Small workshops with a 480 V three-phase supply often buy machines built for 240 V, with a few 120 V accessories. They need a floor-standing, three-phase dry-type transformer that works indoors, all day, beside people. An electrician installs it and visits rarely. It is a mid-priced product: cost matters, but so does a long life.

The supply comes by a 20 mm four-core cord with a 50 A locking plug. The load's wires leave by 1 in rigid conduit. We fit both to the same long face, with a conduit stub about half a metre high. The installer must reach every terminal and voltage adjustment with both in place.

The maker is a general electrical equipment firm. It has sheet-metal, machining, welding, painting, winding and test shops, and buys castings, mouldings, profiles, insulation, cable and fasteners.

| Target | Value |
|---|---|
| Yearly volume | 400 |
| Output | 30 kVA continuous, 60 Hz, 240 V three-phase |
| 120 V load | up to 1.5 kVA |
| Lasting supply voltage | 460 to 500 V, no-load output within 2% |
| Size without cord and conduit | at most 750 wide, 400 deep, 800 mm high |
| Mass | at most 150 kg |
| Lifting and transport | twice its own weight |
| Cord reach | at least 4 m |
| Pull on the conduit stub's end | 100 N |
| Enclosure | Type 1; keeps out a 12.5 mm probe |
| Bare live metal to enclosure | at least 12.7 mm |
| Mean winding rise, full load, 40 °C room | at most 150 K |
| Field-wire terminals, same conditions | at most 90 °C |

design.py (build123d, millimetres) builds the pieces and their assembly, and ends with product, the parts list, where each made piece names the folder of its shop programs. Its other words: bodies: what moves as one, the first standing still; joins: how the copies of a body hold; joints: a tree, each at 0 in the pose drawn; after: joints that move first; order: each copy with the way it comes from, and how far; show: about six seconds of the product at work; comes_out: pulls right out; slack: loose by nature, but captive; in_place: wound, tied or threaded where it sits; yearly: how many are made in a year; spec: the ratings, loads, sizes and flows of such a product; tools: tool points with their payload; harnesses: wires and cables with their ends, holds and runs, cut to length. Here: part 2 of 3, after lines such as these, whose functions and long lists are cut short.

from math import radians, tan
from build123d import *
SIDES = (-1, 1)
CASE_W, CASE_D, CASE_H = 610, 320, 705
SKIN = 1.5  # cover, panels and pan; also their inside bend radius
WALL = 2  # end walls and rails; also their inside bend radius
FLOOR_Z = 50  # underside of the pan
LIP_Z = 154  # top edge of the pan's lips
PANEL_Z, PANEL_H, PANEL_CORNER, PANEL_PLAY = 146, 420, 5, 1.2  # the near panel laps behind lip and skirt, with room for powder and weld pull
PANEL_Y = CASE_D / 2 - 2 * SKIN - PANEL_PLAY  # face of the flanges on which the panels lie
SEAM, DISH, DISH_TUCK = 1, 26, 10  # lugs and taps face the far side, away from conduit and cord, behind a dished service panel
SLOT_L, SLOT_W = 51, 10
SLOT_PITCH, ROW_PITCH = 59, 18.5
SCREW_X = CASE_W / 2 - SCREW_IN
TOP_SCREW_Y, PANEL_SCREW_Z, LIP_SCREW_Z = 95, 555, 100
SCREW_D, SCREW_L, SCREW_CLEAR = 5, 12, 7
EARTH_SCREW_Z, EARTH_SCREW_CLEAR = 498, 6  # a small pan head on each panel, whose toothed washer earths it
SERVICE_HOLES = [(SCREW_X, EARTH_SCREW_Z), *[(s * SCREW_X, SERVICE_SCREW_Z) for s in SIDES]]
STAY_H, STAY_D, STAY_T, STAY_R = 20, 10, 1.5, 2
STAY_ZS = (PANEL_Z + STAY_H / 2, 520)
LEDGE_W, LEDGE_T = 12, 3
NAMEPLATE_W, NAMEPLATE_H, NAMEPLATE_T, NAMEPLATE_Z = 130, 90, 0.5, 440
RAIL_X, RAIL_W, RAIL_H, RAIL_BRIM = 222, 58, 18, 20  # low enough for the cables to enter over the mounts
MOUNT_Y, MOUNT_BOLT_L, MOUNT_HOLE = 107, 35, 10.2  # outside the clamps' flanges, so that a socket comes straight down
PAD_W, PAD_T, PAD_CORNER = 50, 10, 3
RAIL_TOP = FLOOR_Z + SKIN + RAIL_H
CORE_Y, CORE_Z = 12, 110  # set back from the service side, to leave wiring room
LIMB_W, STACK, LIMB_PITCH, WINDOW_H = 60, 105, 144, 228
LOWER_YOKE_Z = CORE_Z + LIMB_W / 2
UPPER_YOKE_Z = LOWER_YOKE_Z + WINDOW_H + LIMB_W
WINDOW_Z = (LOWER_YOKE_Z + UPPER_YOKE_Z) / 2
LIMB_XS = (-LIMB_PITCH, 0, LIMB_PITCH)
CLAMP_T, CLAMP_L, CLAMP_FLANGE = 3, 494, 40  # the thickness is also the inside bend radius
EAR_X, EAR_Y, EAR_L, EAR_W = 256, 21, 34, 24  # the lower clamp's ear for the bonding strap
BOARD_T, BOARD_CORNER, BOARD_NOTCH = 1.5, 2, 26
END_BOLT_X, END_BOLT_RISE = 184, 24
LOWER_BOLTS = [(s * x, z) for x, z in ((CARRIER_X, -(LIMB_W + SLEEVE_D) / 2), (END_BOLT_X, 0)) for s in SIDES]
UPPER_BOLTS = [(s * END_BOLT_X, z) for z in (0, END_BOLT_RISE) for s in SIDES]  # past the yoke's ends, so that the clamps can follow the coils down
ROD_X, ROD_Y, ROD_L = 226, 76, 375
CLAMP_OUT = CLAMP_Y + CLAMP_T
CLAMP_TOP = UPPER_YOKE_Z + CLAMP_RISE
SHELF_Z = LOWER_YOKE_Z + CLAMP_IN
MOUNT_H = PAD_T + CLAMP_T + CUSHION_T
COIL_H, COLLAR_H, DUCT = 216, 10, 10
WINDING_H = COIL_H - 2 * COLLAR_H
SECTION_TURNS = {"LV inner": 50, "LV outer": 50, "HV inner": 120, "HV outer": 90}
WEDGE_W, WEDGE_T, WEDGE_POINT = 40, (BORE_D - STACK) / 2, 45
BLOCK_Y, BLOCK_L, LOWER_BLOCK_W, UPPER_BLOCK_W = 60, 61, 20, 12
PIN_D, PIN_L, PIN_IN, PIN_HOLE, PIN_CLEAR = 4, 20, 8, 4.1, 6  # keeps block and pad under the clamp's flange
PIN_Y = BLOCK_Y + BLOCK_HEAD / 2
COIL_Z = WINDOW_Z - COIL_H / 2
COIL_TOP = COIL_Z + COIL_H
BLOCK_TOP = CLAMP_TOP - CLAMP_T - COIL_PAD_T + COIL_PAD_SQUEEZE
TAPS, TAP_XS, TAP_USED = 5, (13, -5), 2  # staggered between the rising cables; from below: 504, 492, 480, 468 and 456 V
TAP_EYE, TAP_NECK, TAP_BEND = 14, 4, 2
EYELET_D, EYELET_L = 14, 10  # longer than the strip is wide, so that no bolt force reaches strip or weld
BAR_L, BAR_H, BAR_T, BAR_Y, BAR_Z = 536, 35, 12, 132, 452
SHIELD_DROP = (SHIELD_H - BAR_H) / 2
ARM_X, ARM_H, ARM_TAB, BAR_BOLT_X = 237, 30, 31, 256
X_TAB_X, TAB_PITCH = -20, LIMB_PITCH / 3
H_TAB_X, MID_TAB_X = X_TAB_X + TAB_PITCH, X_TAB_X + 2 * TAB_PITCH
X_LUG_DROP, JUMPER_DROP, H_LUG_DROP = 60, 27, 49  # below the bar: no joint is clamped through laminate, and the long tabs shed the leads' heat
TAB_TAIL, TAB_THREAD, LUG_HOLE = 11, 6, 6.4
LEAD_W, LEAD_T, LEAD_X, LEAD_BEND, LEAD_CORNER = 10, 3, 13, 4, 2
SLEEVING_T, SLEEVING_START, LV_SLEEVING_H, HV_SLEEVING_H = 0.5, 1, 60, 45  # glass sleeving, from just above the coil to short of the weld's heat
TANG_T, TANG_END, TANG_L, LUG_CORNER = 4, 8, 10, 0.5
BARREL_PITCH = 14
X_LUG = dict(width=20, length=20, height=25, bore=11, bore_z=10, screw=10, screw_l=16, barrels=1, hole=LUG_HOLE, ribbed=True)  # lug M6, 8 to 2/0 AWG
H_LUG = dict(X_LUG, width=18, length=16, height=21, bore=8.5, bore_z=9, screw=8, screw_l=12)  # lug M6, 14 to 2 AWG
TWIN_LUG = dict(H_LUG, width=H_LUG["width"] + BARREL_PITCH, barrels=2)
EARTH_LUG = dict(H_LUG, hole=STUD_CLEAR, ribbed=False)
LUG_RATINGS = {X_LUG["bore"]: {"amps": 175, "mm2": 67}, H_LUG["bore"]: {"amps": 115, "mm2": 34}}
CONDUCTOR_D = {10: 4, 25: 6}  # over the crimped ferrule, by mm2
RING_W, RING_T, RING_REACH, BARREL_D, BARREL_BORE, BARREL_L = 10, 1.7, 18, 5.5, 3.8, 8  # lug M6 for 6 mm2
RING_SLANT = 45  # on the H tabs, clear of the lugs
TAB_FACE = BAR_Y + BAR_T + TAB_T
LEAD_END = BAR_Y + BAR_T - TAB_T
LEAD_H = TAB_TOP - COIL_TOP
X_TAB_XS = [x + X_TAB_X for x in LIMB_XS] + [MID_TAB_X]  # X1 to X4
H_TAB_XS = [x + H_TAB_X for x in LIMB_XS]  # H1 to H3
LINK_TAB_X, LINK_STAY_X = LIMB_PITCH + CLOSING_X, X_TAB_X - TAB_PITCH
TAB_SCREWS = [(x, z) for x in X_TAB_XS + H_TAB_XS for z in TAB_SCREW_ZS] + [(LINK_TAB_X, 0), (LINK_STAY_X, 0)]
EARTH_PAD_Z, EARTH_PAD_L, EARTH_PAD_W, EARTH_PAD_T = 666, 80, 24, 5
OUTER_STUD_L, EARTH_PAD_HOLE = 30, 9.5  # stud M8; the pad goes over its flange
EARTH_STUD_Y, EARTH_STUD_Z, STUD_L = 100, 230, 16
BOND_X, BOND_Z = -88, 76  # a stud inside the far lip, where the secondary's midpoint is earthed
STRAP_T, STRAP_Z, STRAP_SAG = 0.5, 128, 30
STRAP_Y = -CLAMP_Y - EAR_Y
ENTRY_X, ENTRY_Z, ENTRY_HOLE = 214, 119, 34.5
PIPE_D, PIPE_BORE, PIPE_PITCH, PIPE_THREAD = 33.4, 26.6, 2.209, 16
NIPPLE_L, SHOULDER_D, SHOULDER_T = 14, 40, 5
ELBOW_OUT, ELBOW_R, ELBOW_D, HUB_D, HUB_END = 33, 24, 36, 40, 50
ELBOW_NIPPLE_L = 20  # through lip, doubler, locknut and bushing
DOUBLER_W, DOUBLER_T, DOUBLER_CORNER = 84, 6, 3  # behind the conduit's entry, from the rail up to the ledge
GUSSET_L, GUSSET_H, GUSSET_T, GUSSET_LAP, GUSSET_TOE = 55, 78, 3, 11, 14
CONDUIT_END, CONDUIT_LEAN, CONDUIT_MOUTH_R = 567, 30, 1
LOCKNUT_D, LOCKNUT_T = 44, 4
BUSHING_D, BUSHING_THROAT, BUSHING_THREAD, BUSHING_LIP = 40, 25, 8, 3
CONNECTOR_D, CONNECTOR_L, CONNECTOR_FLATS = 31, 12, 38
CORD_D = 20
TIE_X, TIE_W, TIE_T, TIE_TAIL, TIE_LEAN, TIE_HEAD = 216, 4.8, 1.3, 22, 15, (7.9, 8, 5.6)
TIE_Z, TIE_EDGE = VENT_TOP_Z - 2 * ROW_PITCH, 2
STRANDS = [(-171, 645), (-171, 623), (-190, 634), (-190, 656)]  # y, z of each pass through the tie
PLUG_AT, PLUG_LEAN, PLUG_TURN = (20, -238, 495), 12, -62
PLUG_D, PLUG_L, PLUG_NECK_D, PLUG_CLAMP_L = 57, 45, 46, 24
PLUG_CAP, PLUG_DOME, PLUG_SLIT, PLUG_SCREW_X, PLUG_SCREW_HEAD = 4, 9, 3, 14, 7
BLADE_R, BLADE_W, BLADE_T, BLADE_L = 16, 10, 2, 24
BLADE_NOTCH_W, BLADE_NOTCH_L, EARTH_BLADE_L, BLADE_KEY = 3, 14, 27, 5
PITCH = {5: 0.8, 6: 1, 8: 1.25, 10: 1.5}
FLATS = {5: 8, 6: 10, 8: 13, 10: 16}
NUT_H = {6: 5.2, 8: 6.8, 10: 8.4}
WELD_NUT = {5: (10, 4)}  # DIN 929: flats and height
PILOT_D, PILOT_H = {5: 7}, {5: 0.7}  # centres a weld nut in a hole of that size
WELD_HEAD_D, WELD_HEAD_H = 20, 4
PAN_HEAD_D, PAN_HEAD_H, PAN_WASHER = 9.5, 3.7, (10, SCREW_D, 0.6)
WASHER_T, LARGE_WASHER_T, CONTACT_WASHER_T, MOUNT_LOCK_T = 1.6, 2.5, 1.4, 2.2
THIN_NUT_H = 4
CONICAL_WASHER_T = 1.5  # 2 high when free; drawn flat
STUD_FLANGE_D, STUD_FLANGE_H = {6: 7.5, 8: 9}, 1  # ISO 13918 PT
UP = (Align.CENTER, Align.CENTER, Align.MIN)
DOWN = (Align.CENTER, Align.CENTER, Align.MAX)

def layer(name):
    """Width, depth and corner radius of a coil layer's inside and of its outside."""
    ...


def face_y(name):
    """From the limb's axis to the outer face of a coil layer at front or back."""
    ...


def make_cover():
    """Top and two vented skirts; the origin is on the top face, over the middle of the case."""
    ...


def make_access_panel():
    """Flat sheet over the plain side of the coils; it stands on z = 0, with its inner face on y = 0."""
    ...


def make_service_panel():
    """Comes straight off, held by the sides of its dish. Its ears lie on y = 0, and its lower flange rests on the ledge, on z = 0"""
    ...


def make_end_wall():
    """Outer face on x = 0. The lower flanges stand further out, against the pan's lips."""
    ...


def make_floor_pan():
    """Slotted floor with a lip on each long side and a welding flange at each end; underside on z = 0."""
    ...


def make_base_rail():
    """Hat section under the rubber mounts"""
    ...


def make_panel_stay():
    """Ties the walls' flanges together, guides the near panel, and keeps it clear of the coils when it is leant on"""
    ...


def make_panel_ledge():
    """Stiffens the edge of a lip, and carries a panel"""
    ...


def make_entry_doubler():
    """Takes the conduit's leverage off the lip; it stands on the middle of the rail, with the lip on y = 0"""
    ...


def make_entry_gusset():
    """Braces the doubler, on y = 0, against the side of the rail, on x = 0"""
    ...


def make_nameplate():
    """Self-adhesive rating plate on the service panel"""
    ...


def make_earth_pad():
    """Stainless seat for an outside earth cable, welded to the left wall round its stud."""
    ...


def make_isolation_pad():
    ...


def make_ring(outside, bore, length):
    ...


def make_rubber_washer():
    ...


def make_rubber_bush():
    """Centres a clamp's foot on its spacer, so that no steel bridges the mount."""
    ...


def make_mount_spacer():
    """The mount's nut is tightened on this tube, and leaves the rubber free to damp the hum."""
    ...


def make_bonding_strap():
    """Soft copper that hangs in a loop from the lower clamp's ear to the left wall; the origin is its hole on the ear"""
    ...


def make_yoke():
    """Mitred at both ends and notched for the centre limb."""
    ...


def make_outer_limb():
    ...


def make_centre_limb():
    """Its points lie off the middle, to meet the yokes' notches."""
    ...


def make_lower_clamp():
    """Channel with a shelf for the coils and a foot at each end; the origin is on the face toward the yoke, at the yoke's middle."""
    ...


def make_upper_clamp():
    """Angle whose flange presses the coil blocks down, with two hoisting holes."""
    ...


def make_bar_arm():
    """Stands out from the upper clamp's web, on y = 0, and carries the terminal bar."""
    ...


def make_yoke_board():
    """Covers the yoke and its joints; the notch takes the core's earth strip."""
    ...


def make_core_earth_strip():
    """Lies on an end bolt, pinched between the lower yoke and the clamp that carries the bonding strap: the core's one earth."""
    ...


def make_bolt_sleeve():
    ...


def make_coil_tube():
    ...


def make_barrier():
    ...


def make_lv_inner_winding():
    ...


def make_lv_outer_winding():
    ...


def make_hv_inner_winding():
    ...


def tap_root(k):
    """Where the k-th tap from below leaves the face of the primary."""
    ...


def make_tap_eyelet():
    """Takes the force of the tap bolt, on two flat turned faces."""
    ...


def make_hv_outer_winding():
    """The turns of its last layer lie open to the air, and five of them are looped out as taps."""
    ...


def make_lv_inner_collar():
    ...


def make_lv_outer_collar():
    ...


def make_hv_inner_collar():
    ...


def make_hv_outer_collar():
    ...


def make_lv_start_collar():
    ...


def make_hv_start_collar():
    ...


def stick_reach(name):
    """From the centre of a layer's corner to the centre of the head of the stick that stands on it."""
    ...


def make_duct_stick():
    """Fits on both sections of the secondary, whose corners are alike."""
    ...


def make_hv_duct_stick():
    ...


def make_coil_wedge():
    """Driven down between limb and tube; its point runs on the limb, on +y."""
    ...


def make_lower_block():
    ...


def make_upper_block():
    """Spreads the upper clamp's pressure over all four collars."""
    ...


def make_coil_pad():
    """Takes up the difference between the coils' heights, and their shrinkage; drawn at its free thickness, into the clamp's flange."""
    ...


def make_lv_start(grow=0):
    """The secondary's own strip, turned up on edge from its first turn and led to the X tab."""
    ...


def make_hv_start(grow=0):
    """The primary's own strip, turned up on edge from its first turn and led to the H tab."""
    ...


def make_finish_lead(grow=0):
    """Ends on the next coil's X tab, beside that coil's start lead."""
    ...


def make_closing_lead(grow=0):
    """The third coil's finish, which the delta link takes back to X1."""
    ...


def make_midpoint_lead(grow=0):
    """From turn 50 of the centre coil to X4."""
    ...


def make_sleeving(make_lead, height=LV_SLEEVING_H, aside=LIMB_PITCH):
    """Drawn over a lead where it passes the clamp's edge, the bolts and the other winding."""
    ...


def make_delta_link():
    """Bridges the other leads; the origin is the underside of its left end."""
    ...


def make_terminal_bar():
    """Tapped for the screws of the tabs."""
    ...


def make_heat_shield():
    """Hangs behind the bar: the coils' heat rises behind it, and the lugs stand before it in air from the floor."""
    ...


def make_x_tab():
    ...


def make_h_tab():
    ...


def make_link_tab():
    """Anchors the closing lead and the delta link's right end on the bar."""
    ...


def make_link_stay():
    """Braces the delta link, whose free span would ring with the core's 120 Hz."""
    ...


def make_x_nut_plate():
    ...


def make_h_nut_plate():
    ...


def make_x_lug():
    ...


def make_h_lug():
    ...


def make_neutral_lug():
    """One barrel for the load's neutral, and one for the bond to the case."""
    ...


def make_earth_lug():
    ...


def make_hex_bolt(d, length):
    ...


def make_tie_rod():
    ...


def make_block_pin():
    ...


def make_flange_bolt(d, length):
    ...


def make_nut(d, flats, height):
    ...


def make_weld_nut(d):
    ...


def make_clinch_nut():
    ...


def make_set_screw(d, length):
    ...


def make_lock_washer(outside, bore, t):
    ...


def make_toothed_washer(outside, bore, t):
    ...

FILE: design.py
def make_earth_screw():
    """Cross-recessed pan head on a captive toothed washer, which bears on z = 0."""
    washer_t = PAN_WASHER[2]
    with BuildPart() as screw:
        with Locations((0, 0, washer_t)):
            Cylinder(PAN_HEAD_D / 2, PAN_HEAD_H, align=UP)
            Cylinder(SCREW_D / 2, SCREW_L, align=DOWN)
        fillet(screw.edges().group_by(Axis.Z)[-1], 2)
        chamfer(screw.edges().group_by(Axis.Z)[0], 0.6)
        with BuildSketch(Plane.XY.offset(washer_t + PAN_HEAD_H)):
            for turn in (0, 90):
                Rectangle(4.5, 1, rotation=turn)
        extrude(amount=-2.5, mode=Mode.SUBTRACT)
        add(make_toothed_washer(*PAN_WASHER))
    return screw.part


def make_weld_bolt(d, length):
    with BuildPart() as bolt:
        Cylinder(WELD_HEAD_D / 2, WELD_HEAD_H, align=UP)
        Cylinder(d / 2, length, align=DOWN)
        chamfer(bolt.edges().group_by(Axis.Z)[0], 1)
    return bolt.part


def make_ring_terminal():
    """Its palm lies on z = 0 round the stud, and the wire leaves along +x."""
    with BuildPart() as ring:
        with BuildSketch():
            Circle(RING_W / 2)
            Rectangle(RING_REACH - BARREL_L, BARREL_D + RING_T, align=(Align.MIN, Align.CENTER))
            Circle(LUG_HOLE / 2, mode=Mode.SUBTRACT)
        extrude(amount=RING_T)
        with Locations(Plane((RING_REACH, 0, BARREL_D / 2), z_dir=(1, 0, 0))):
            Cylinder(BARREL_D / 2, BARREL_L, align=DOWN)
            Hole(BARREL_BORE / 2, BARREL_L)
    return ring.part


def make_weld_stud(d, length):
    with BuildPart() as stud:
        Cylinder(STUD_FLANGE_D[d] / 2, STUD_FLANGE_H, align=UP)
        Cylinder(d / 2, length, align=UP)
        chamfer(stud.edges().group_by(Axis.Z)[-1], 0.6)
    return stud.part


def make_elbow():
    """1 in NPT; its shoulder bears on y = 0, and its hub opens upward."""
    with BuildPart() as elbow:
        with BuildLine(Plane.YZ) as way:
            FilletPolyline((0, 0), (-ELBOW_OUT, 0), (-ELBOW_OUT, HUB_END), radius=ELBOW_R)
        with BuildSketch(Plane.XZ):
            Circle(ELBOW_D / 2)
            Circle(PIPE_BORE / 2, mode=Mode.SUBTRACT)
        sweep(path=way.line)
        for d, length in ((SHOULDER_D, SHOULDER_T), (PIPE_D, -ELBOW_NIPPLE_L)):
            with BuildSketch(Plane.XZ):
                Circle(d / 2)
                Circle(PIPE_BORE / 2, mode=Mode.SUBTRACT)
            extrude(amount=length)
        with Locations((0, -ELBOW_OUT, HUB_END)):
            Cylinder(HUB_D / 2, PIPE_THREAD, align=DOWN)
            Cylinder(PIPE_D / 2, PIPE_THREAD, align=DOWN, mode=Mode.SUBTRACT)
    return elbow.part


def make_conduit():
    """Empty: the installer carries it on to the load's breaker, and draws the wires in over its reamed mouth."""
    with BuildPart() as conduit:
        add(make_ring(PIPE_D, PIPE_BORE, CONDUIT_END - HUB_END + PIPE_THREAD))
        fillet(conduit.edges().group_by(Axis.Z)[-1].sort_by(SortBy.RADIUS)[0], CONDUIT_MOUTH_R)
    return conduit.part


def make_locknut():
    with BuildPart() as nut:
        with BuildSketch():
            Circle(LOCKNUT_D / 2)
            Circle(PIPE_D / 2, mode=Mode.SUBTRACT)
            with PolarLocations(LOCKNUT_D / 2, 8):
                Rectangle(4, 8, mode=Mode.SUBTRACT)
        extrude(amount=LOCKNUT_T)
    return nut.part


def make_bushing():
    """Keeps the load's wires off the edge of the elbow's nipple, whose end meets it on z = 0."""
    with BuildPart() as bushing:
        Cylinder(BUSHING_D / 2, BUSHING_LIP, align=UP)
        Hole(BUSHING_THROAT / 2)
        fillet(bushing.edges().group_by(Axis.Z)[-1], 2)
        with BuildSketch():
            Circle(BUSHING_D / 2)
            Circle(PIPE_D / 2, mode=Mode.SUBTRACT)
        extrude(amount=-BUSHING_THREAD)
    return bushing.part


def make_cord_connector():
    """Grips the supply cord; its 1 in NPT nipple points to -z."""
    with BuildPart() as connector:
        Cylinder(CONNECTOR_D / 2, CONNECTOR_L, align=UP)
        fillet(connector.edges().group_by(Axis.Z)[-1], 3)
        with BuildSketch():
            RegularPolygon(CONNECTOR_FLATS / 2, 6, major_radius=False)
        extrude(amount=SHOULDER_T)
        Cylinder(PIPE_D / 2, NIPPLE_L, align=DOWN)
        Hole(CORD_D / 2)
    return connector.part


def make_cord_tie():
    """Goes round the cord's loops and through the second and fourth row of slots; the origin is on the skirt's inner face, at the third row."""
    corners = [(y + CASE_D / 2 - SKIN, z - TIE_Z) for y, z in STRANDS[::-1]]
    with BuildPart() as tie:
        for grow, mode in ((TIE_T, Mode.ADD), (0, Mode.SUBTRACT)):
            with BuildSketch(Plane.YZ):
                Polygon(*corners, align=None)
                offset(amount=CORD_D / 2 + grow)
                with Locations((grow, 0)):
                    Rectangle(CORD_D, 2 * (ROW_PITCH + grow) - SLOT_W, align=(Align.MAX, Align.CENTER))
            extrude(amount=TIE_W / 2, both=True, mode=mode)
        with Locations((0, corners[0][0], corners[0][1] + CORD_D / 2)):
            Box(*TIE_HEAD, align=UP)
            with Locations(Location((0, 0, TIE_HEAD[2] / 2), (0, TIE_LEAN, 0))):
                Box(TIE_W, TIE_T, TIE_TAIL, align=UP)
    return tie.part


def make_plug_clamp():
    """Domed cap of the plug, slit into two jaws that two screws draw onto the cord; the cord enters at the origin."""
    with BuildPart() as clamp:
        Cylinder(PLUG_NECK_D / 2, PLUG_CLAMP_L, align=DOWN)
        fillet(clamp.edges().group_by(Axis.Z)[-1], PLUG_DOME)
        Box(PLUG_D, PLUG_SLIT, PLUG_CLAMP_L - PLUG_CAP, align=DOWN, mode=Mode.SUBTRACT)
        for d, depth, mode in ((PLUG_SCREW_HEAD + 1, PLUG_D, Mode.SUBTRACT), (PLUG_SCREW_HEAD, 2.5, Mode.ADD)):
            with BuildSketch(Plane.XZ.offset(PLUG_NECK_D / 4)):
                with Locations([(s * PLUG_SCREW_X, -PLUG_DOME - PLUG_CAP) for s in SIDES]):
                    Circle(d / 2)
            extrude(amount=depth, mode=mode)
        Hole(CORD_D / 2)
    return clamp.part


def make_plug_body():
    with BuildPart() as body:
        with BuildSketch(Plane.XZ) as half:
            Polygon((0, 0), (0, -PLUG_L), (PLUG_D / 2, -PLUG_L), (PLUG_D / 2, -PLUG_L / 3), (PLUG_NECK_D / 2 + 2, 0), align=None)
            fillet(half.vertices().group_by(Axis.X)[-1], 3)
        revolve(axis=Axis.Z)
    return body.part


def make_plug_blade(length=BLADE_L):
    """A curved blade about the plug's axis, notched to lock."""
    with BuildPart() as blade:
        with BuildSketch():
            Circle(BLADE_R + BLADE_T / 2)
            Circle(BLADE_R - BLADE_T / 2, mode=Mode.SUBTRACT)
            Rectangle(PLUG_D, BLADE_W, align=(Align.MIN, Align.CENTER), mode=Mode.INTERSECT)
        extrude(amount=-length)
        with Locations((BLADE_R, BLADE_W / 2)):
            Box(BLADE_W, 2 * BLADE_NOTCH_W, BLADE_NOTCH_L, align=DOWN, mode=Mode.SUBTRACT)
    return blade.part


def make_earth_blade():
    """Longer, so that it makes first; its edge turns inward as a key, so that the plug enters one way only."""
    with BuildPart() as blade:
        add(make_plug_blade(EARTH_BLADE_L))
        with Locations((BLADE_R, -BLADE_W / 2)):
            Box(BLADE_KEY + BLADE_T, BLADE_T, EARTH_BLADE_L, align=(Align.MAX, Align.MIN, Align.MAX))
    return blade.part


# ---- Places

LEFT, RIGHT, FRONT, BACK, BELOW, ABOVE = (-1, 0, 0), (1, 0, 0), (0, -1, 0), (0, 1, 0), (0, 0, -1), (0, 0, 1)


def seat(at, out):
    """A place on a face, with z along out; on an upright face y points up."""
    return Plane(at, x_dir=RIGHT if out[2] else (-out[1], out[0], 0), z_dir=out).location


def behind(place, grip):
    """The far side of what a bolt at this place goes through."""
    return place * Pos(0, 0, -grip) * Rot(180, 0, 0)


def raised(places, height):
    return [place * Pos(0, 0, height) for place in places]


def on_tabs(xs, drop):
    """On the faces of the tabs at xs, so far below the middle of the bar."""
    return [CORE * seat((x, -TAB_FACE, BAR_Z - drop), FRONT) for x in xs]


def on_corner(name, side):
    """A stick on the left or right front corner of a layer; it leans out until its head is flush with the layer's side."""
    w, d, r = layer(name)[1]
    return Pos(side * (w / 2 - r), r - d / 2) * Rot(0, 0, side * stick_reach(name).get_angle(Vector(BACK)))


def set_screws(d):
    """The places of the lugs' screws of this size, each set to the size of its conductor."""
    return [place * Pos(0, -TANG_L - lug["length"] / 2, lug["bore_z"] - lug["bore"] / 2 + CONDUCTOR_D[mm2] + lug["screw_l"])
            for _, lug, place, mm2 in BARRELS.values() if lug["screw"] == d]


TURNS = (Rot(0, 0, 0), Rot(0, 0, 180))  # near and far side, or left and right end
CORE = TURNS[1] * Pos(0, CORE_Y, 0)  # its front, with bar and taps, looks to the far side
COILS = [CORE * Pos(x, 0, COIL_Z) for x in LIMB_XS]
COIL_TOPS = raised(COILS, COIL_H)
WINDINGS = raised(COILS, COLLAR_H)
TOP_COLLARS = raised(WINDINGS, WINDING_H)
STICKS, HV_STICKS = ([coil * turn * on_corner(name, s) for coil in COILS for name in names for turn in TURNS for s in SIDES]
                     for names in (["LV inner", "LV outer"], ["HV inner"]))
BLOCK_HEADS = [CORE * Pos(x, 0, BLOCK_TOP) * turn * Pos(0, -PIN_Y) for x in LIMB_XS for turn in TURNS]
YOKE_FACES = [CORE * turn * Pos(0, -STACK / 2, z) for z in (LOWER_YOKE_Z, UPPER_YOKE_Z) for turn in TURNS]
CLAMP_BOLTS = [CORE * seat((x, -CLAMP_OUT, yoke_z + z), FRONT) for yoke_z, bolts in ((LOWER_YOKE_Z, LOWER_BOLTS), (UPPER_YOKE_Z, UPPER_BOLTS)) for x, z in bolts]
CLAMP_NUTS = [behind(place, 2 * CLAMP_OUT) for place in CLAMP_BOLTS]
ROD_GRIP = CLAMP_TOP - SHELF_Z + CLAMP_T
ROD_TOPS = [CORE * Pos(s * ROD_X, t * ROD_Y, CLAMP_TOP) for s in SIDES for t in SIDES]
ROD_ENDS = ROD_TOPS + [behind(place, ROD_GRIP) for place in ROD_TOPS]
M6_STACK = WASHER_T + CONICAL_WASHER_T
MOUNTS = [CORE * Pos(s * RAIL_X, t * MOUNT_Y, RAIL_TOP) for s in SIDES for t in SIDES]
TAB_SEATS, JUMPER_SEATS = [on_tabs([x], -z)[0] for x, z in TAB_SCREWS], on_tabs(H_TAB_XS, JUMPER_DROP)
X_LUGS, H_LUGS = on_tabs(X_TAB_XS[:3], X_LUG_DROP), on_tabs(H_TAB_XS, H_LUG_DROP)
NEUTRAL_LUG = on_tabs([MID_TAB_X], X_LUG_DROP)[0]
EARTH_LUGS = [seat((s * (CASE_W / 2 - WALL), EARTH_STUD_Y, EARTH_STUD_Z), (-s, 0, 0)) for s in SIDES] + [seat((BOND_X, CASE_D / 2 - SKIN, BOND_Z), FRONT) * TURNS[1]]
STRAP_STUD = CORE * seat((CASE_W / 2 - WALL, STRAP_Y, STRAP_Z), LEFT)
BARRELS = {  # each conductor that a lug takes: the lug's copy and sizes, the barrel's place, and mm2
    **{f"X{n}": (f"X lug-{n}", X_LUG, place, 25) for n, place in enumerate(X_LUGS, 1)},
    **{f"H{n}": (f"H lug-{n}", H_LUG, place, 10) for n, place in enumerate(H_LUGS, 1)},
    "X4": ("Neutral lug-1", TWIN_LUG, NEUTRAL_LUG * Pos(-BARREL_PITCH / 2), 25),
    "bond": ("Neutral lug-1", TWIN_LUG, NEUTRAL_LUG * Pos(BARREL_PITCH / 2), 10),
    **{f"{wire} earth": (f"Earth lug-{n}", EARTH_LUG, EARTH_LUGS[n - 1], 10) for n, wire in enumerate(("load", "supply", "bond"), 1)},
}
EYELETS = [winding * tap_root(k) * Pos(0, -TAP_EYE, -EYELET_L / 2) for winding in WINDINGS for k in range(TAPS)]
TAP_TOPS = raised(EYELETS[TAP_USED::TAPS], EYELET_L)
TAP_SEATS = raised(TAP_TOPS, WASHER_T)
TAP_RINGS = [place * turn for place, turn in zip(TAP_SEATS, (TURNS[0], *TURNS))]  # each points to the next phase
TAB_RINGS = [place * Rot(0, 0, -RING_SLANT) for place in JUMPER_SEATS]
ARM_BOLTS = [CORE * seat((s * BAR_BOLT_X, -BAR_Y - BAR_T, BAR_Z), FRONT) for s in SIDES]
LUG_SEATS = [*X_LUGS, NEUTRAL_LUG, *H_LUGS]
TERMINAL_BOLTS = raised(LUG_SEATS, TANG_T) + raised(JUMPER_SEATS, RING_T)
X_TABS, H_TABS = ([CORE * Pos(x, -BAR_Y - BAR_T, BAR_Z) for x in xs] for xs in (X_TAB_XS, H_TAB_XS))
STRAP_BOLT = CORE * seat((EAR_X + STRAP_T, STRAP_Y, STRAP_Z), RIGHT)
M6_SEATS = {  # each takes a plain washer, a conical washer and a nut
    "arm": [behind(place, BAR_T + BOARD_T + CLAMP_T) for place in ARM_BOLTS],
    "strap": raised([STRAP_STUD], WASHER_T + STRAP_T),
    "earth lug": raised(EARTH_LUGS, TANG_T),
}
M6_NUTS = [place for places in M6_SEATS.values() for place in places]
M6_WASHERS = M6_NUTS + TERMINAL_BOLTS + [STRAP_BOLT]
EARTH_PAD = seat((-CASE_W / 2, 0, EARTH_PAD_Z), LEFT)
PANELS = [turn * Pos(0, -PANEL_Y, z) for turn, z in zip(TURNS, (PANEL_Z, LIP_Z))]
LEDGES = [place * Pos(0, PANEL_Y + SKIN + (LEDGE_W - CASE_D) / 2, -LEDGE_T / 2) for place in PANELS]
STAYS = [Pos(0, STAY_D / 2 - PANEL_Y, z) for z in STAY_ZS]
LIP_SCREWS = [seat((s * SCREW_X, t * CASE_D / 2, LIP_SCREW_Z), (0, t, 0)) for t in SIDES for s in SIDES]
NEAR_SCREWS = [seat((s * SCREW_X, -CASE_D / 2, PANEL_SCREW_Z), FRONT) for s in SIDES]
FAR_SCREWS = [TURNS[1] * seat((x, -PANEL_Y - SKIN, z), FRONT) for x, z in SERVICE_HOLES]
PANEL_SCREWS = NEAR_SCREWS + FAR_SCREWS
COVER_SCREWS = [Pos(s * SCREW_X, t * TOP_SCREW_Y, CASE_H) for s in SIDES for t in SIDES] + [seat((s * SCREW_X, PANEL_Y + SKIN, PANEL_SCREW_Z), BACK) for s in SIDES]
EARTH_SCREWS = [turn * seat((-SCREW_X, -PANEL_Y - SKIN, EARTH_SCREW_Z), FRONT) for turn in TURNS]
CASE_NUTS = [behind(place, SKIN + WALL) for place in COVER_SCREWS + LIP_SCREWS + EARTH_SCREWS + FAR_SCREWS] + [behind(place, CASE_D / 2 - PANEL_Y + WALL) for place in NEAR_SCREWS]
DOUBLER = Pos(-RAIL_X, SKIN - CASE_D / 2, RAIL_TOP)
ENTRIES = [seat((s * ENTRY_X, -CASE_D / 2, ENTRY_Z), FRONT) for s in SIDES]
ELBOW = Pos(ENTRIES[0].position) * Rot(0, CONDUIT_LEAN, 0)
PLUG = Pos(PLUG_AT) * Rot(0, PLUG_LEAN, 0) * Rot(0, 0, PLUG_TURN)

if __name__ == "__main__":
    end_wall, base_rail, panel_stay = make_end_wall(), make_base_rail(), make_panel_stay()
    isolation_pad, rubber_bush, rubber_washer, mount_spacer = make_isolation_pad(), make_rubber_bush(), make_rubber_washer(), make_mount_spacer()
    yoke, outer_limb, yoke_board = make_yoke(), make_outer_limb(), make_yoke_board()
    lower_clamp, upper_clamp, bar_arm = make_lower_clamp(), make_upper_clamp(), make_bar_arm()
    bolt_sleeve, panel_ledge, earth_screw = make_bolt_sleeve(), make_panel_ledge(), make_earth_screw()
    coil_tube, barrier, coil_wedge = make_coil_tube(), make_barrier(), make_coil_wedge()
    duct_stick, hv_duct_stick = make_duct_stick(), make_hv_duct_stick()
    lv_inner_winding, lv_outer_winding = make_lv_inner_winding(), make_lv_outer_winding()
    hv_inner_winding, hv_outer_winding, tap_eyelet = make_hv_inner_winding(), make_hv_outer_winding(), make_tap_eyelet()
    lv_inner_collar, lv_start_collar, lv_outer_collar = make_lv_inner_collar(), make_lv_start_collar(), make_lv_outer_collar()
    hv_inner_collar, hv_start_collar, hv_outer_collar = make_hv_inner_collar(), make_hv_start_collar(), make_hv_outer_collar()
    lower_block, upper_block, coil_pad, block_pin = make_lower_block(), make_upper_block(), make_coil_pad(), make_block_pin()
    finish_lead, lv_sleeving = make_finish_lead(), make_sleeving(make_lv_start)
    finish_sleeving, closing_sleeving = make_sleeving(make_finish_lead), make_sleeving(make_closing_lead)
    hv_sleeving = make_sleeving(make_hv_start, HV_SLEEVING_H)
    x_tab, h_tab, x_lug, h_lug, earth_lug = make_x_tab(), make_h_tab(), make_x_lug(), make_h_lug(), make_earth_lug()
    x_nut_plate, h_nut_plate = make_x_nut_plate(), make_h_nut_plate()
    case_screw, case_nut = make_flange_bolt(SCREW_D, SCREW_L), make_weld_nut(SCREW_D)
    bolt_m6x16, bolt_m6x20, bolt_m6x25, bolt_m6x30 = (make_flange_bolt(6, length) for length in (16, 20, 25, 30))
    terminal_bolt, clamp_bolt, mount_bolt = make_hex_bolt(6, 20), make_hex_bolt(8, 130), make_weld_bolt(10, MOUNT_BOLT_L)
    nut_m6, nut_m8, nut_m10 = (make_nut(d, FLATS[d], NUT_H[d]) for d in (6, 8, 10))
    washer_m6, washer_m8, large_washer = make_ring(18, 6.4, WASHER_T), make_ring(16, 8.4, WASHER_T), make_ring(30, 10.5, LARGE_WASHER_T)
    conical_washer = make_ring(14, 6.4, CONICAL_WASHER_T)
    contact_washer = make_toothed_washer(18, 8.2, CONTACT_WASHER_T)
    weld_stud, clinch_nut, tie_rod, ring_terminal = make_weld_stud(6, STUD_L), make_clinch_nut(), make_tie_rod(), make_ring_terminal()
    x_set_screw, h_set_screw = (make_set_screw(lug["screw"], lug["screw_l"]) for lug in (X_LUG, H_LUG))
    mount_lock_washer, locknut, plug_blade = make_lock_washer(18.1, 11.1, MOUNT_LOCK_T), make_locknut(), make_plug_blade()

    assembly = Compound(children=[
        Pos(0, 0, FLOOR_Z) * make_floor_pan(),  # Floor pan-1
        *[turn * Pos(-CASE_W / 2, 0, 0) * end_wall for turn in TURNS],  # End wall
        *[TURNS[1] * Pos(s * RAIL_X, 0, FLOOR_Z + SKIN) * base_rail for s in SIDES],  # Base rail
        *[behind(place, WALL) * mount_bolt for place in MOUNTS],  # Mount bolt
        *[place * case_nut for place in CASE_NUTS],  # Case nut
        *[place * panel_stay for place in STAYS],  # Panel stay
        *[place * panel_ledge for place in LEDGES],  # Panel ledge
        DOUBLER * make_entry_doubler(),  # Entry doubler-1
        DOUBLER * Pos(-RAIL_W / 2, DOUBLER_T, -GUSSET_LAP) * make_entry_gusset(),  # Entry gusset-1
        *[place * weld_stud for place in EARTH_LUGS + [STRAP_STUD]],  # Earth stud
        Pos(0, 0, CASE_H) * make_cover(),  # Cover-1
        PANELS[0] * make_access_panel(),  # Access panel-1
        PANELS[1] * make_service_panel(),  # Service panel-1
        seat((0, PANEL_Y + DISH + SKIN, NAMEPLATE_Z), BACK) * make_nameplate(),  # Nameplate-1
        *[place * case_screw for place in COVER_SCREWS],  # Cover screw
        *[place * case_screw for place in PANEL_SCREWS],  # Panel screw
        *[place * earth_screw for place in EARTH_SCREWS],  # Panel earth screw
        *[place * case_screw for place in LIP_SCREWS],  # Lip screw
        *[place * isolation_pad for place in MOUNTS],  # Isolation pad
        *[place * mount_spacer for place in MOUNTS],  # Mount spacer
        *[place * rubber_bush for place in raised(MOUNTS, PAD_T)],  # Rubber bush
        *[place * rubber_washer for place in raised(MOUNTS, PAD_T + CLAMP_T)],  # Rubber washer
        *[place * large_washer for place in raised(MOUNTS, MOUNT_H)],  # Mount washer
        *[place * mount_lock_washer for place in raised(MOUNTS, MOUNT_H + LARGE_WASHER_T)],  # Mount lock washer
        *[place * nut_m10 for place in raised(MOUNTS, MOUNT_H + LARGE_WASHER_T + MOUNT_LOCK_T)],  # Mount nut
        CORE * Pos(0, 0, LOWER_YOKE_Z) * yoke,  # Yoke-1
        CORE * Pos(0, 0, UPPER_YOKE_Z) * Rot(0, 180, 0) * yoke,  # Yoke-2
        *[CORE * Pos(s * LIMB_PITCH, 0, WINDOW_Z) * Rot(0, 90 + 90 * s, 0) * outer_limb for s in SIDES],  # Outer limb
        CORE * Pos(0, 0, WINDOW_Z) * make_centre_limb(),  # Centre limb-1
        *[place * yoke_board for place in YOKE_FACES],  # Yoke board
        *[place * Pos(0, -BOARD_T, 0) * lower_clamp for place in YOKE_FACES[:2]],  # Lower clamp
        *[place * Pos(0, -BOARD_T, 0) * upper_clamp for place in YOKE_FACES[2:]],  # Upper clamp
        YOKE_FACES[0] * Pos(END_BOLT_X, 0, 0) * make_core_earth_strip(),  # Core earth strip-1
        *[CORE * Pos(s * ARM_X, -CLAMP_OUT, BAR_Z) * Rot(0, 90 - 90 * s, 0) * bar_arm for s in SIDES],  # Bar arm
        *[behind(place, CLAMP_T) * bolt_sleeve for place in CLAMP_BOLTS[:2]],  # Bolt sleeve
        *[place * contact_washer for place in CLAMP_BOLTS + CLAMP_NUTS],  # Clamp washer
        *[place * clamp_bolt for place in raised(CLAMP_BOLTS, CONTACT_WASHER_T)],  # Clamp bolt
        *[place * nut_m8 for place in raised(CLAMP_NUTS, CONTACT_WASHER_T)],  # Clamp nut
        *[place * tie_rod for place in raised(ROD_TOPS, (ROD_L - ROD_GRIP) / 2)],  # Tie rod
        *[place * contact_washer for place in ROD_ENDS],  # Rod washer
        *[place * nut_m8 for place in raised(ROD_ENDS, CONTACT_WASHER_T)],  # Rod nut
        *[behind(place, CLAMP_T) * nut_m8 for place in ROD_ENDS],  # Rod lock nut
        *[place * coil_tube for place in COILS],  # Coil tube
        *[place * lv_inner_winding for place in WINDINGS],  # LV inner winding
        *[place * lv_outer_winding for place in WINDINGS],  # LV outer winding
        *[place * barrier for place in COILS],  # Barrier
        *[place * hv_inner_winding for place in WINDINGS],  # HV inner winding
        *[place * hv_outer_winding for place in WINDINGS],  # HV outer winding
        *[place * tap_eyelet for place in EYELETS],  # Tap eyelet
        *[place * lv_inner_collar for place in COILS],  # LV inner collar
        *[place * lv_start_collar for place in TOP_COLLARS],  # LV start collar
        *[place * lv_outer_collar for place in COILS + TOP_COLLARS],  # LV outer collar
        *[place * hv_inner_collar for place in COILS],  # HV inner collar
        *[place * hv_start_collar for place in TOP_COLLARS],  # HV start collar
        *[place * hv_outer_collar for place in COILS + TOP_COLLARS],  # HV outer collar
        *[place * duct_stick for place in STICKS],  # Duct stick
        *[place * hv_duct_stick for place in HV_STICKS],  # HV duct stick
        *[coil * turn * Pos(0, -(STACK + WEDGE_T) / 2, 0) * coil_wedge for coil in COILS for turn in TURNS],  # Coil wedge

        *[coil * turn * Pos(0, -BLOCK_Y, SHELF_Z - COIL_Z) * lower_block for coil in COILS for turn in TURNS],  # Lower block
        *[top * turn * Pos(0, -BLOCK_Y, 0) * upper_block for top in COIL_TOPS for turn in TURNS],  # Upper block
        *[place * coil_pad for place in BLOCK_HEADS],  # Coil pad
        *[place * block_pin for place in raised(BLOCK_HEADS, -PIN_IN)],  # Block pin
        *[top * finish_lead for top in COIL_TOPS[:2]],  # Finish lead
        COIL_TOPS[2] * make_closing_lead(),  # Closing lead-1
        COIL_TOPS[1] * make_midpoint_lead(),  # Midpoint lead-1
        *[top * lv_sleeving for top in COIL_TOPS],  # LV sleeving
        *[top * finish_sleeving for top in COIL_TOPS[:2]],  # Finish sleeving
        COIL_TOPS[2] * closing_sleeving,  # Closing sleeving-1
        COIL_TOPS[1] * make_sleeving(make_midpoint_lead, 2 * LEAD_H, MID_TAB_X - LEAD_W),  # Midpoint sleeving-1
        *[top * hv_sleeving for top in COIL_TOPS],  # HV sleeving
        COIL_TOPS[0] * Pos(-LEAD_X - LEAD_W / 2, LEAD_W / 2 - LEAD_END, LEAD_H + LEAD_T) * make_delta_link(),  # Delta link-1
        CORE * Pos(0, -BAR_Y, BAR_Z) * make_terminal_bar(),  # Terminal bar-1
        CORE * Pos(0, -BAR_Y, BAR_Z - SHIELD_DROP) * make_heat_shield(),  # Heat shield-1
        *[place * x_tab for place in X_TABS],  # X tab
        *[place * h_tab for place in H_TABS],  # H tab
        CORE * Pos(LINK_TAB_X, -BAR_Y - BAR_T, BAR_Z) * make_link_tab(),  # Link tab-1
        CORE * Pos(LINK_STAY_X, -BAR_Y - BAR_T, BAR_Z) * make_link_stay(),  # Link stay-1
        *[place * x_lug for place in X_LUGS],  # X lug
        *[place * h_lug for place in H_LUGS],  # H lug
        NEUTRAL_LUG * make_neutral_lug(),  # Neutral lug-1
        *[place * earth_lug for place in EARTH_LUGS],  # Earth lug
        *[place * x_set_screw for place in set_screws(X_LUG["screw"])],  # Large set screw
        *[place * h_set_screw for place in set_screws(H_LUG["screw"])],  # Small set screw
        *[place * x_nut_plate for place in X_TABS],  # X nut plate
        *[place * h_nut_plate for place in H_TABS],  # H nut plate
        *[place * bolt_m6x20 for place in TAB_SEATS],  # Tab bolt
        *[place * bolt_m6x30 for place in ARM_BOLTS],  # Bar bolt
        *[place * terminal_bolt for place in raised(TERMINAL_BOLTS, M6_STACK)],  # Lug bolt
        *[behind(place, EYELET_L) * bolt_m6x25 for place in TAP_TOPS],  # Tap bolt
        *[place * washer_m6 for place in TAP_TOPS + raised(TAP_SEATS, RING_T)],  # Tap washer
        *[place * conical_washer for place in raised(TAP_SEATS, RING_T + WASHER_T)],  # Tap spring washer
        *[place * nut_m6 for place in raised(TAP_SEATS, RING_T + M6_STACK)],  # Tap nut
        *[place * ring_terminal for place in TAP_RINGS + TAB_RINGS],  # Ring terminal
        behind(STRAP_BOLT, STRAP_T + CLAMP_T) * clinch_nut,  # Ear nut-1
        STRAP_BOLT * Pos(0, 0, M6_STACK) * bolt_m6x16,  # Strap bolt-1
        *[place * washer_m6 for place in M6_WASHERS],  # Terminal washer
        *[place * conical_washer for place in raised(M6_WASHERS, WASHER_T)],  # Spring washer
        *[place * nut_m6 for place in raised(M6_NUTS, M6_STACK)],  # Terminal nut
        STRAP_STUD * washer_m8,  # Stud washer-1
        CORE * Pos(EAR_X, STRAP_Y, STRAP_Z) * make_bonding_strap(),  # Bonding strap-1
        EARTH_PAD * make_earth_pad(),  # Earth pad-1
        EARTH_PAD * make_weld_stud(8, OUTER_STUD_L),  # Earth bolt-1
        EARTH_PAD * Pos(0, 0, EARTH_PAD_T) * washer_m8,  # Earth washer-1
        EARTH_PAD * Pos(0, 0, EARTH_PAD_T + WASHER_T) * nut_m8,  # Earth nut-1
        EARTH_PAD * Pos(0, 0, EARTH_PAD_T + WASHER_T + NUT_H[8]) * make_nut(8, FLATS[8], THIN_NUT_H),  # Earth lock nut-1
        ELBOW * make_elbow(),  # Elbow-1
        ELBOW * Pos(0, -ELBOW_OUT, HUB_END - PIPE_THREAD) * make_conduit(),  # Conduit-1
        ENTRIES[1] * make_cord_connector(),  # Cord connector-1
        *[behind(place, grip) * locknut for place, grip in zip(ENTRIES, (SKIN + DOUBLER_T, SKIN))],  # Locknut
        behind(ENTRIES[0], ELBOW_NIPPLE_L) * make_bushing(),  # Conduit bushing-1
        Pos(TIE_X, SKIN - CASE_D / 2, TIE_Z) * make_cord_tie(),  # Cord tie-1
        PLUG * make_plug_clamp(),  # Plug clamp-1
        PLUG * Pos(0, 0, -PLUG_CLAMP_L) * make_plug_body(),  # Plug body-1
        *[PLUG * Pos(0, 0, -PLUG_CLAMP_L - PLUG_L) * Rot(0, 0, 45 + 90 * k) * plug_blade for k in (1, 2, 3)],  # Plug blade
        PLUG * Pos(0, 0, -PLUG_CLAMP_L - PLUG_L) * Rot(0, 0, 45) * make_earth_blade(),  # Plug earth blade-1
    ])


# ---- Product

GREY, BLACK, RED, CREAM, AMBER = "#c9d1d1 paint", "#2e2c28 paint", "#c8372a plastic", "#e9e0c0 plastic", "#d9b56a plastic"
CORE_STEEL = "grain-oriented electrical steel"
LAMINATE = "GPO-3 laminate"
HOT_GLASS = "pultruded GRP"  # the 220 C electrical grade, for all that touches a coil
BRONZE = {"material": "phosphor bronze", "finish": "bronze"}
SECTIONS = tuple(SECTION_TURNS)
PHASES = (1, 2, 3)
FINISH_LEADS = {1: "Finish lead-1", 2: "Finish lead-2", 3: "Closing lead-1"}
BAR_SET_SCREWS = len(H_LUGS) + TWIN_LUG["barrels"]  # the small ones on the terminal bar
UNSCREW = 360 * (SCREW_L + 2) / PITCH[SCREW_D]
PANEL_TRAVEL, SERVICE_TRAVEL = CASE_W + 10, 300
CORE_WEIGHT, WHOLE_WEIGHT, JOLT = 950, 1280, 2  # newtons, and the factor on them in hoisting and transport


def made(material, finish, *names, **more):
    return {name: {"folder": name.lower().replace(" ", "_"), "material": material, "finish": finish, **more} for name in names}


def bought(name, material, finish, grams, *threads):
    return {"bought": name, "material": material, "finish": finish, "grams": grams, "threads": list(threads)}


def thread(male, d, pitch, start, end):
    return {"male": male, "d": d, "pitch": pitch, "from": start, "to": end}


def flange_bolt(d, length, grams):
    return bought(f"hex flange bolt M{d} x {length}, class 8.8, zinc plated, DIN 6921", "steel, class 8.8", "zinc steel", grams,
                  thread(True, d, PITCH[d], (0, 0, -2 * PITCH[d]), (0, 0, -length)))


def hex_weld_nut(d, grams):
    return bought(f"hexagon weld nut M{d}, DIN 929", "mild steel S235", "steel", grams, thread(False, d, PITCH[d], (0, 0, -PILOT_H[d]), (0, 0, WELD_NUT[d][1])))


def welded_stud(d, length, grams):
    return bought(f"weld stud M{d} x {length}, ISO 13918 PT, steel 4.8, copper plated", "mild steel S235", "copper plated steel", grams,
                  thread(True, d, PITCH[d], (0, 0, 2), (0, 0, length)))


def sleeving(grams):
    return {**bought("silicone-coated glass sleeving, class 200, 4 kV, cut to length", "silicone", CREAM, grams), "flexible": True}


def copies(name, *numbers):
    return [f"{name}-{n}" for n in numbers]


def span(first, last):
    return range(first, last + 1)


def put(names, way, travel):
    return {"put": names, "from": way, "travel": travel}


def wound(*names):
    return {"put": names, "in_place": "wound"}


def nuts(joint):
    """The numbers of the M6 nuts at one kind of joint."""
    kinds = [kind for kind, places in M6_SEATS.items() for _ in places]
    return [n for n, kind in enumerate(kinds, 1) if kind == joint]


def nut_steps(numbers, *path):
    return [{"put": copies(name, *numbers), "path": path} for name in ("Terminal washer", "Spring washer", "Terminal nut")]


def wall_nuts(side):
    """The nuts in the flanges of the left or right wall, each with the way it comes from."""
    return {f"Case nut-{n}": place.z_axis.direction for n, place in enumerate(CASE_NUTS, 1) if side * place.position.X > 0}


def wall_steps(wall, side, *studs):
    return [{"put": [wall]}, *[put([nut], way, 30) for nut, way in wall_nuts(side).items()], put(copies("Earth stud", *studs), (-side, 0, 0), 30)]


def earth_lug_steps(n):
    way = EARTH_LUGS[n - 1].z_axis.direction
    return [put([f"Earth lug-{n}"], way, 30), *nut_steps([nuts("earth lug")[n - 1]], way * 30), put([f"Small set screw-{BAR_SET_SCREWS + n}"], way, 15)]


def lug_steps(plate, side, *bolts):
    """The nut plate is brought in beside the tab and held behind it; lug and ring are bolted on from the service side."""
    lugs = [*BAR_LUGS, *copies("Ring terminal", 4, 5, 6)]
    steps = [{"put": [plate], "path": [(0, -1, 0), (-side * TAB_PITCH / 2, 0, 0), (0, 60, 0)]}]
    for n in bolts:
        washer = len(M6_NUTS) + n
        steps += [put([copy], BACK, 30) for copy in (lugs[n - 1], f"Terminal washer-{washer}", f"Spring washer-{washer}", f"Lug bolt-{n}")]
    return steps


def tap_steps(rise, *stack):
    """On all three coils, from below or above the eyelet; each entry is a name and its first number."""
    return [{"put": copies(name, *span(first, first + 2)), "path": [(0, 0, rise), (0, 60, 0)]} for name, first in stack]


def sticks(phase, duct):
    """The four sticks in the first, second or third duct of a coil."""
    name, last = ("HV duct stick", 4 * phase) if duct == 3 else ("Duct stick", 8 * (phase - 1) + 4 * duct)
    return copies(name, *span(last - 3, last))


def eyelets(phase):
    return copies("Tap eyelet", *span(TAPS * (phase - 1) + 1, TAPS * phase))


def collars(phase, section):
    """The lower and the upper collar of a section."""
    upper = f"{section} collar-{phase + len(PHASES)}" if "outer" in section else f"{section.replace('inner', 'start')} collar-{phase}"
    return [f"{section} collar-{phase}", upper]


def leads(phase, section):
    """What is welded to a section of a coil's windings."""
    return {
        "LV inner": ["Midpoint lead-1"] * (phase == 2),
        "LV outer": [FINISH_LEADS[phase]],
        "HV inner": [],
        "HV outer": [],
    }[section]


def sleeved(phase):
    """Each conductor that leaves a coil, with its sleeving."""
    starts = {f"{side} inner winding-{phase}": f"{side} sleeving-{phase}" for side in ("LV", "HV")}
    return starts | {lead: lead.replace("lead", "sleeving") for lead in leads(phase, "LV inner") + leads(phase, "LV outer")}


def coil_steps(phase):
    """On the mandrel, from the tube outward. Leads and eyelets are welded to the strip where that still runs free of the coil, and taped before their turn is laid."""
    steps = [{"put": [f"Coil tube-{phase}"]}]
    for duct, section in enumerate(SECTIONS, 1):
        steps.append(wound(f"{section} winding-{phase}"))
        if welded := leads(phase, section):
            steps.append(put(welded, BACK, 30))
        if section == "HV outer":
            steps.append({"put": eyelets(phase), "path": [(0, 0, EYELET_L), (0, 30, 0)]})
        steps.append(wound(*collars(phase, section)))
        if section != "HV outer":
            steps += [put(sticks(phase, duct)[:2], BACK, 20), put(sticks(phase, duct)[2:], FRONT, 20)]
        if section == "LV outer":
            steps.append(wound(f"Barrier-{phase}"))
    return steps + [{"put": list(sleeved(phase).values()), "in_place": "threaded"}]


def coil_joins(phase):
    """Leads and eyelets are TIG-welded; glue is the baked varnish."""
    tube, barrier, limb = f"Coil tube-{phase}", f"Barrier-{phase}", ("Outer limb-1", "Centre limb-1", "Outer limb-2")[phase - 1]
    lv_inner, lv_outer, hv_inner, hv_outer = windings = [f"{section} winding-{phase}" for section in SECTIONS]
    glued = [(lv_inner, tube), (lv_outer, lv_inner), (barrier, lv_outer), (hv_inner, barrier), (hv_outer, hv_inner), (limb, "Yoke-1"), (limb, "Yoke-2"), *sleeved(phase).items()]
    welded = [(lv_inner, f"X tab-{phase}"), (hv_inner, f"H tab-{phase}"), *[(eyelet, hv_outer) for eyelet in eyelets(phase)]]
    for duct, (section, winding) in enumerate(zip(SECTIONS, windings), 1):
        glued += [(piece, winding) for piece in collars(phase, section) + sticks(phase, duct) * (section != "HV outer")]
        welded += [(lead, winding) for lead in leads(phase, section)]
    for side, n in enumerate((2 * phase - 1, 2 * phase), 1):
        glued += [(f"Coil wedge-{n}", tube), (f"Coil wedge-{n}", limb)]
        glued += [(f"Lower block-{n}", f"Lower clamp-{side}"), *zip((f"Lower block-{n}", f"Upper block-{n}"), collars(phase, "LV outer"))]
    return [[*pair, "glue"] for pair in glued] + [[*pair, "weld"] for pair in welded]


def clamp_bolt_steps(bolts):
    """The four bolts of a pair of clamps."""
    return [
        put(copies("Clamp washer", *bolts), BACK, 90),
        put(copies("Clamp bolt", *bolts), BACK, 145),
        put(copies("Clamp washer", *[n + len(CLAMP_BOLTS) for n in bolts]), FRONT, 30),
        put(copies("Clamp nut", *bolts), FRONT, 30),
    ]


CASE_SCREW = flange_bolt(SCREW_D, SCREW_L, 4.4)
CONTACT_WASHER = bought("toothed conical contact washer M8, NF E 25-511, 8.2 x 18 x 1.4", "spring steel", "zinc steel", 2)  # bonds clamp to clamp
CONICAL_WASHER = bought("conical spring washer M6, DIN 6796, 6.4 x 14 x 1.5", "spring steel", "zinc steel", 1.4)
BAR_LUGS = [*copies("X lug", *PHASES), "Neutral lug-1", *copies("H lug", *PHASES)]
ROD_STACK = ("Rod washer", "Rod nut")
PLUG_NAME = "locking plug 480 V 50 A, three poles and earth"
PLUG_PARTS = ["Plug body-1", "Plug clamp-1", *copies("Plug blade", *PHASES), "Plug earth blade-1"]
SERVICE_SCREWS = dict(zip(copies("Panel screw", *span(1, len(PANEL_SCREWS))) + copies("Panel earth screw", 1, 2), PANEL_SCREWS + EARTH_SCREWS))

# Supply: 480 V, three-phase, 36 A, from the plug through the supply cord to H1, H2, H3 and the right earth lug.
# Primary delta: 20.8 A from each H tab through its winding, its middle tap and a jumper to the next H tab.
# Output: 240 V, 72 A, at X1, X2, X3; 120 V from X4 to X2 and to X3. These lugs and the left earth lug are left free for the installer,
# whose wires (three of 4 AWG, two of 8 AWG) fill 36% of the conduit, and pass under the core as the supply's do.
# Earthing: the neutral bond joins X4 to the case, so that an earth fault on the output trips a breaker.
# The breakers stand outside: 45 A before the primary, and 90 A after the secondary; the cord's cores bear 54 A.
# The 120 V load is limited to 5% of the rating, as on any centre-tapped delta, and has its own branch breaker outside.

RISER_Y = 139  # between the jumpers and the far ledge
RISER_ZS = (LIP_Z - 20, COIL_Z + 10, COIL_Z + 60)  # foot, and the two bends of the step out to the lugs
WIRE_D, JUMPER_D, BUNDLE_D = 7, 6, 17  # one core of the cord, a jumper, and the four cores together
TAP_Y = -face_y("HV outer") - TAP_EYE
JUMPER_X, JUMPER_Y = 54, -BLOCK_Y - BLOCK_L - JUMPER_D / 2  # a jumper passes the nose of a coil block, and ends beside the H lug
JUMPER_RISE_X = LIMB_PITCH / 2  # it rises past the coil's corner, clear of the hot face
JUMPER_LOOP, JUMPER_RETURN, JUMPER_STRAIGHT, JUMPER_PASS = 76, 56, 30, 8  # its slack lies in an S; the third passes in front of the second
JUMPER_STEP_ZS = (COIL_TOP - 95, COIL_TOP - 35)  # it steps out in front of the heat shield
PLUG_GRIP = 8  # to the middle of the plug's jaws
SUPPLY_IN = 50  # the jacket ends this far inside, so that the connector grips it


def point(place, x=0, y=0, z=0):
    return [round(v, 2) for v in (place * Pos(x, y, z)).position]


def lug_end(barrel):
    copy, lug, place, mm2 = BARRELS[barrel]
    mouth = point(place, 0, -TANG_L - lug["length"], lug["bore_z"] - (lug["bore"] - CONDUCTOR_D[mm2]) / 2)
    return {"on": copy, "by": "ferrule", "at": mouth, "out": -place.y_axis.direction, **LUG_RATINGS[lug["bore"]]}


def tied(strand, edge, along):
    """A pass of a cord bears on the tie's left or right edge."""
    return {"tie": "Cord tie-1", "at": (TIE_X + edge * TIE_EDGE, *STRANDS[strand]), "along": along}


def floor_tie(column, row, along, d=BUNDLE_D):
    """Round a web between the floor's slots."""
    return {"tie": "Floor pan-1", "at": (column * SLOT_PITCH, row * ROW_PITCH, FLOOR_Z + SKIN + d / 2), "along": along}


def breakout(column, row, along):
    """Where a core leaves the bundle."""
    return {"at": floor_tie(column, row, along)["at"], "along": along}


def riser(barrel):
    """Up to a lug, clear of ledge, coils, taps and jumpers."""
    x, y, _ = lug_end(barrel)["at"]
    return [(x, *at) for at in zip((RISER_Y, RISER_Y, y), RISER_ZS)]


def dressed(*via, **cover):
    """A run of single cores that is bent by hand along its way."""
    return {"via": via, "dressed": True, **cover}


def ring_end(copy, ring):
    """The mouth of a ring terminal's barrel."""
    place = (TAP_RINGS + TAB_RINGS)[ring - 1]
    return {"on": copy, "drawn": f"Ring terminal-{ring}", "by": "ring M6", "at": point(place, RING_REACH, 0, BARREL_D / 2), "out": place.x_axis.direction}
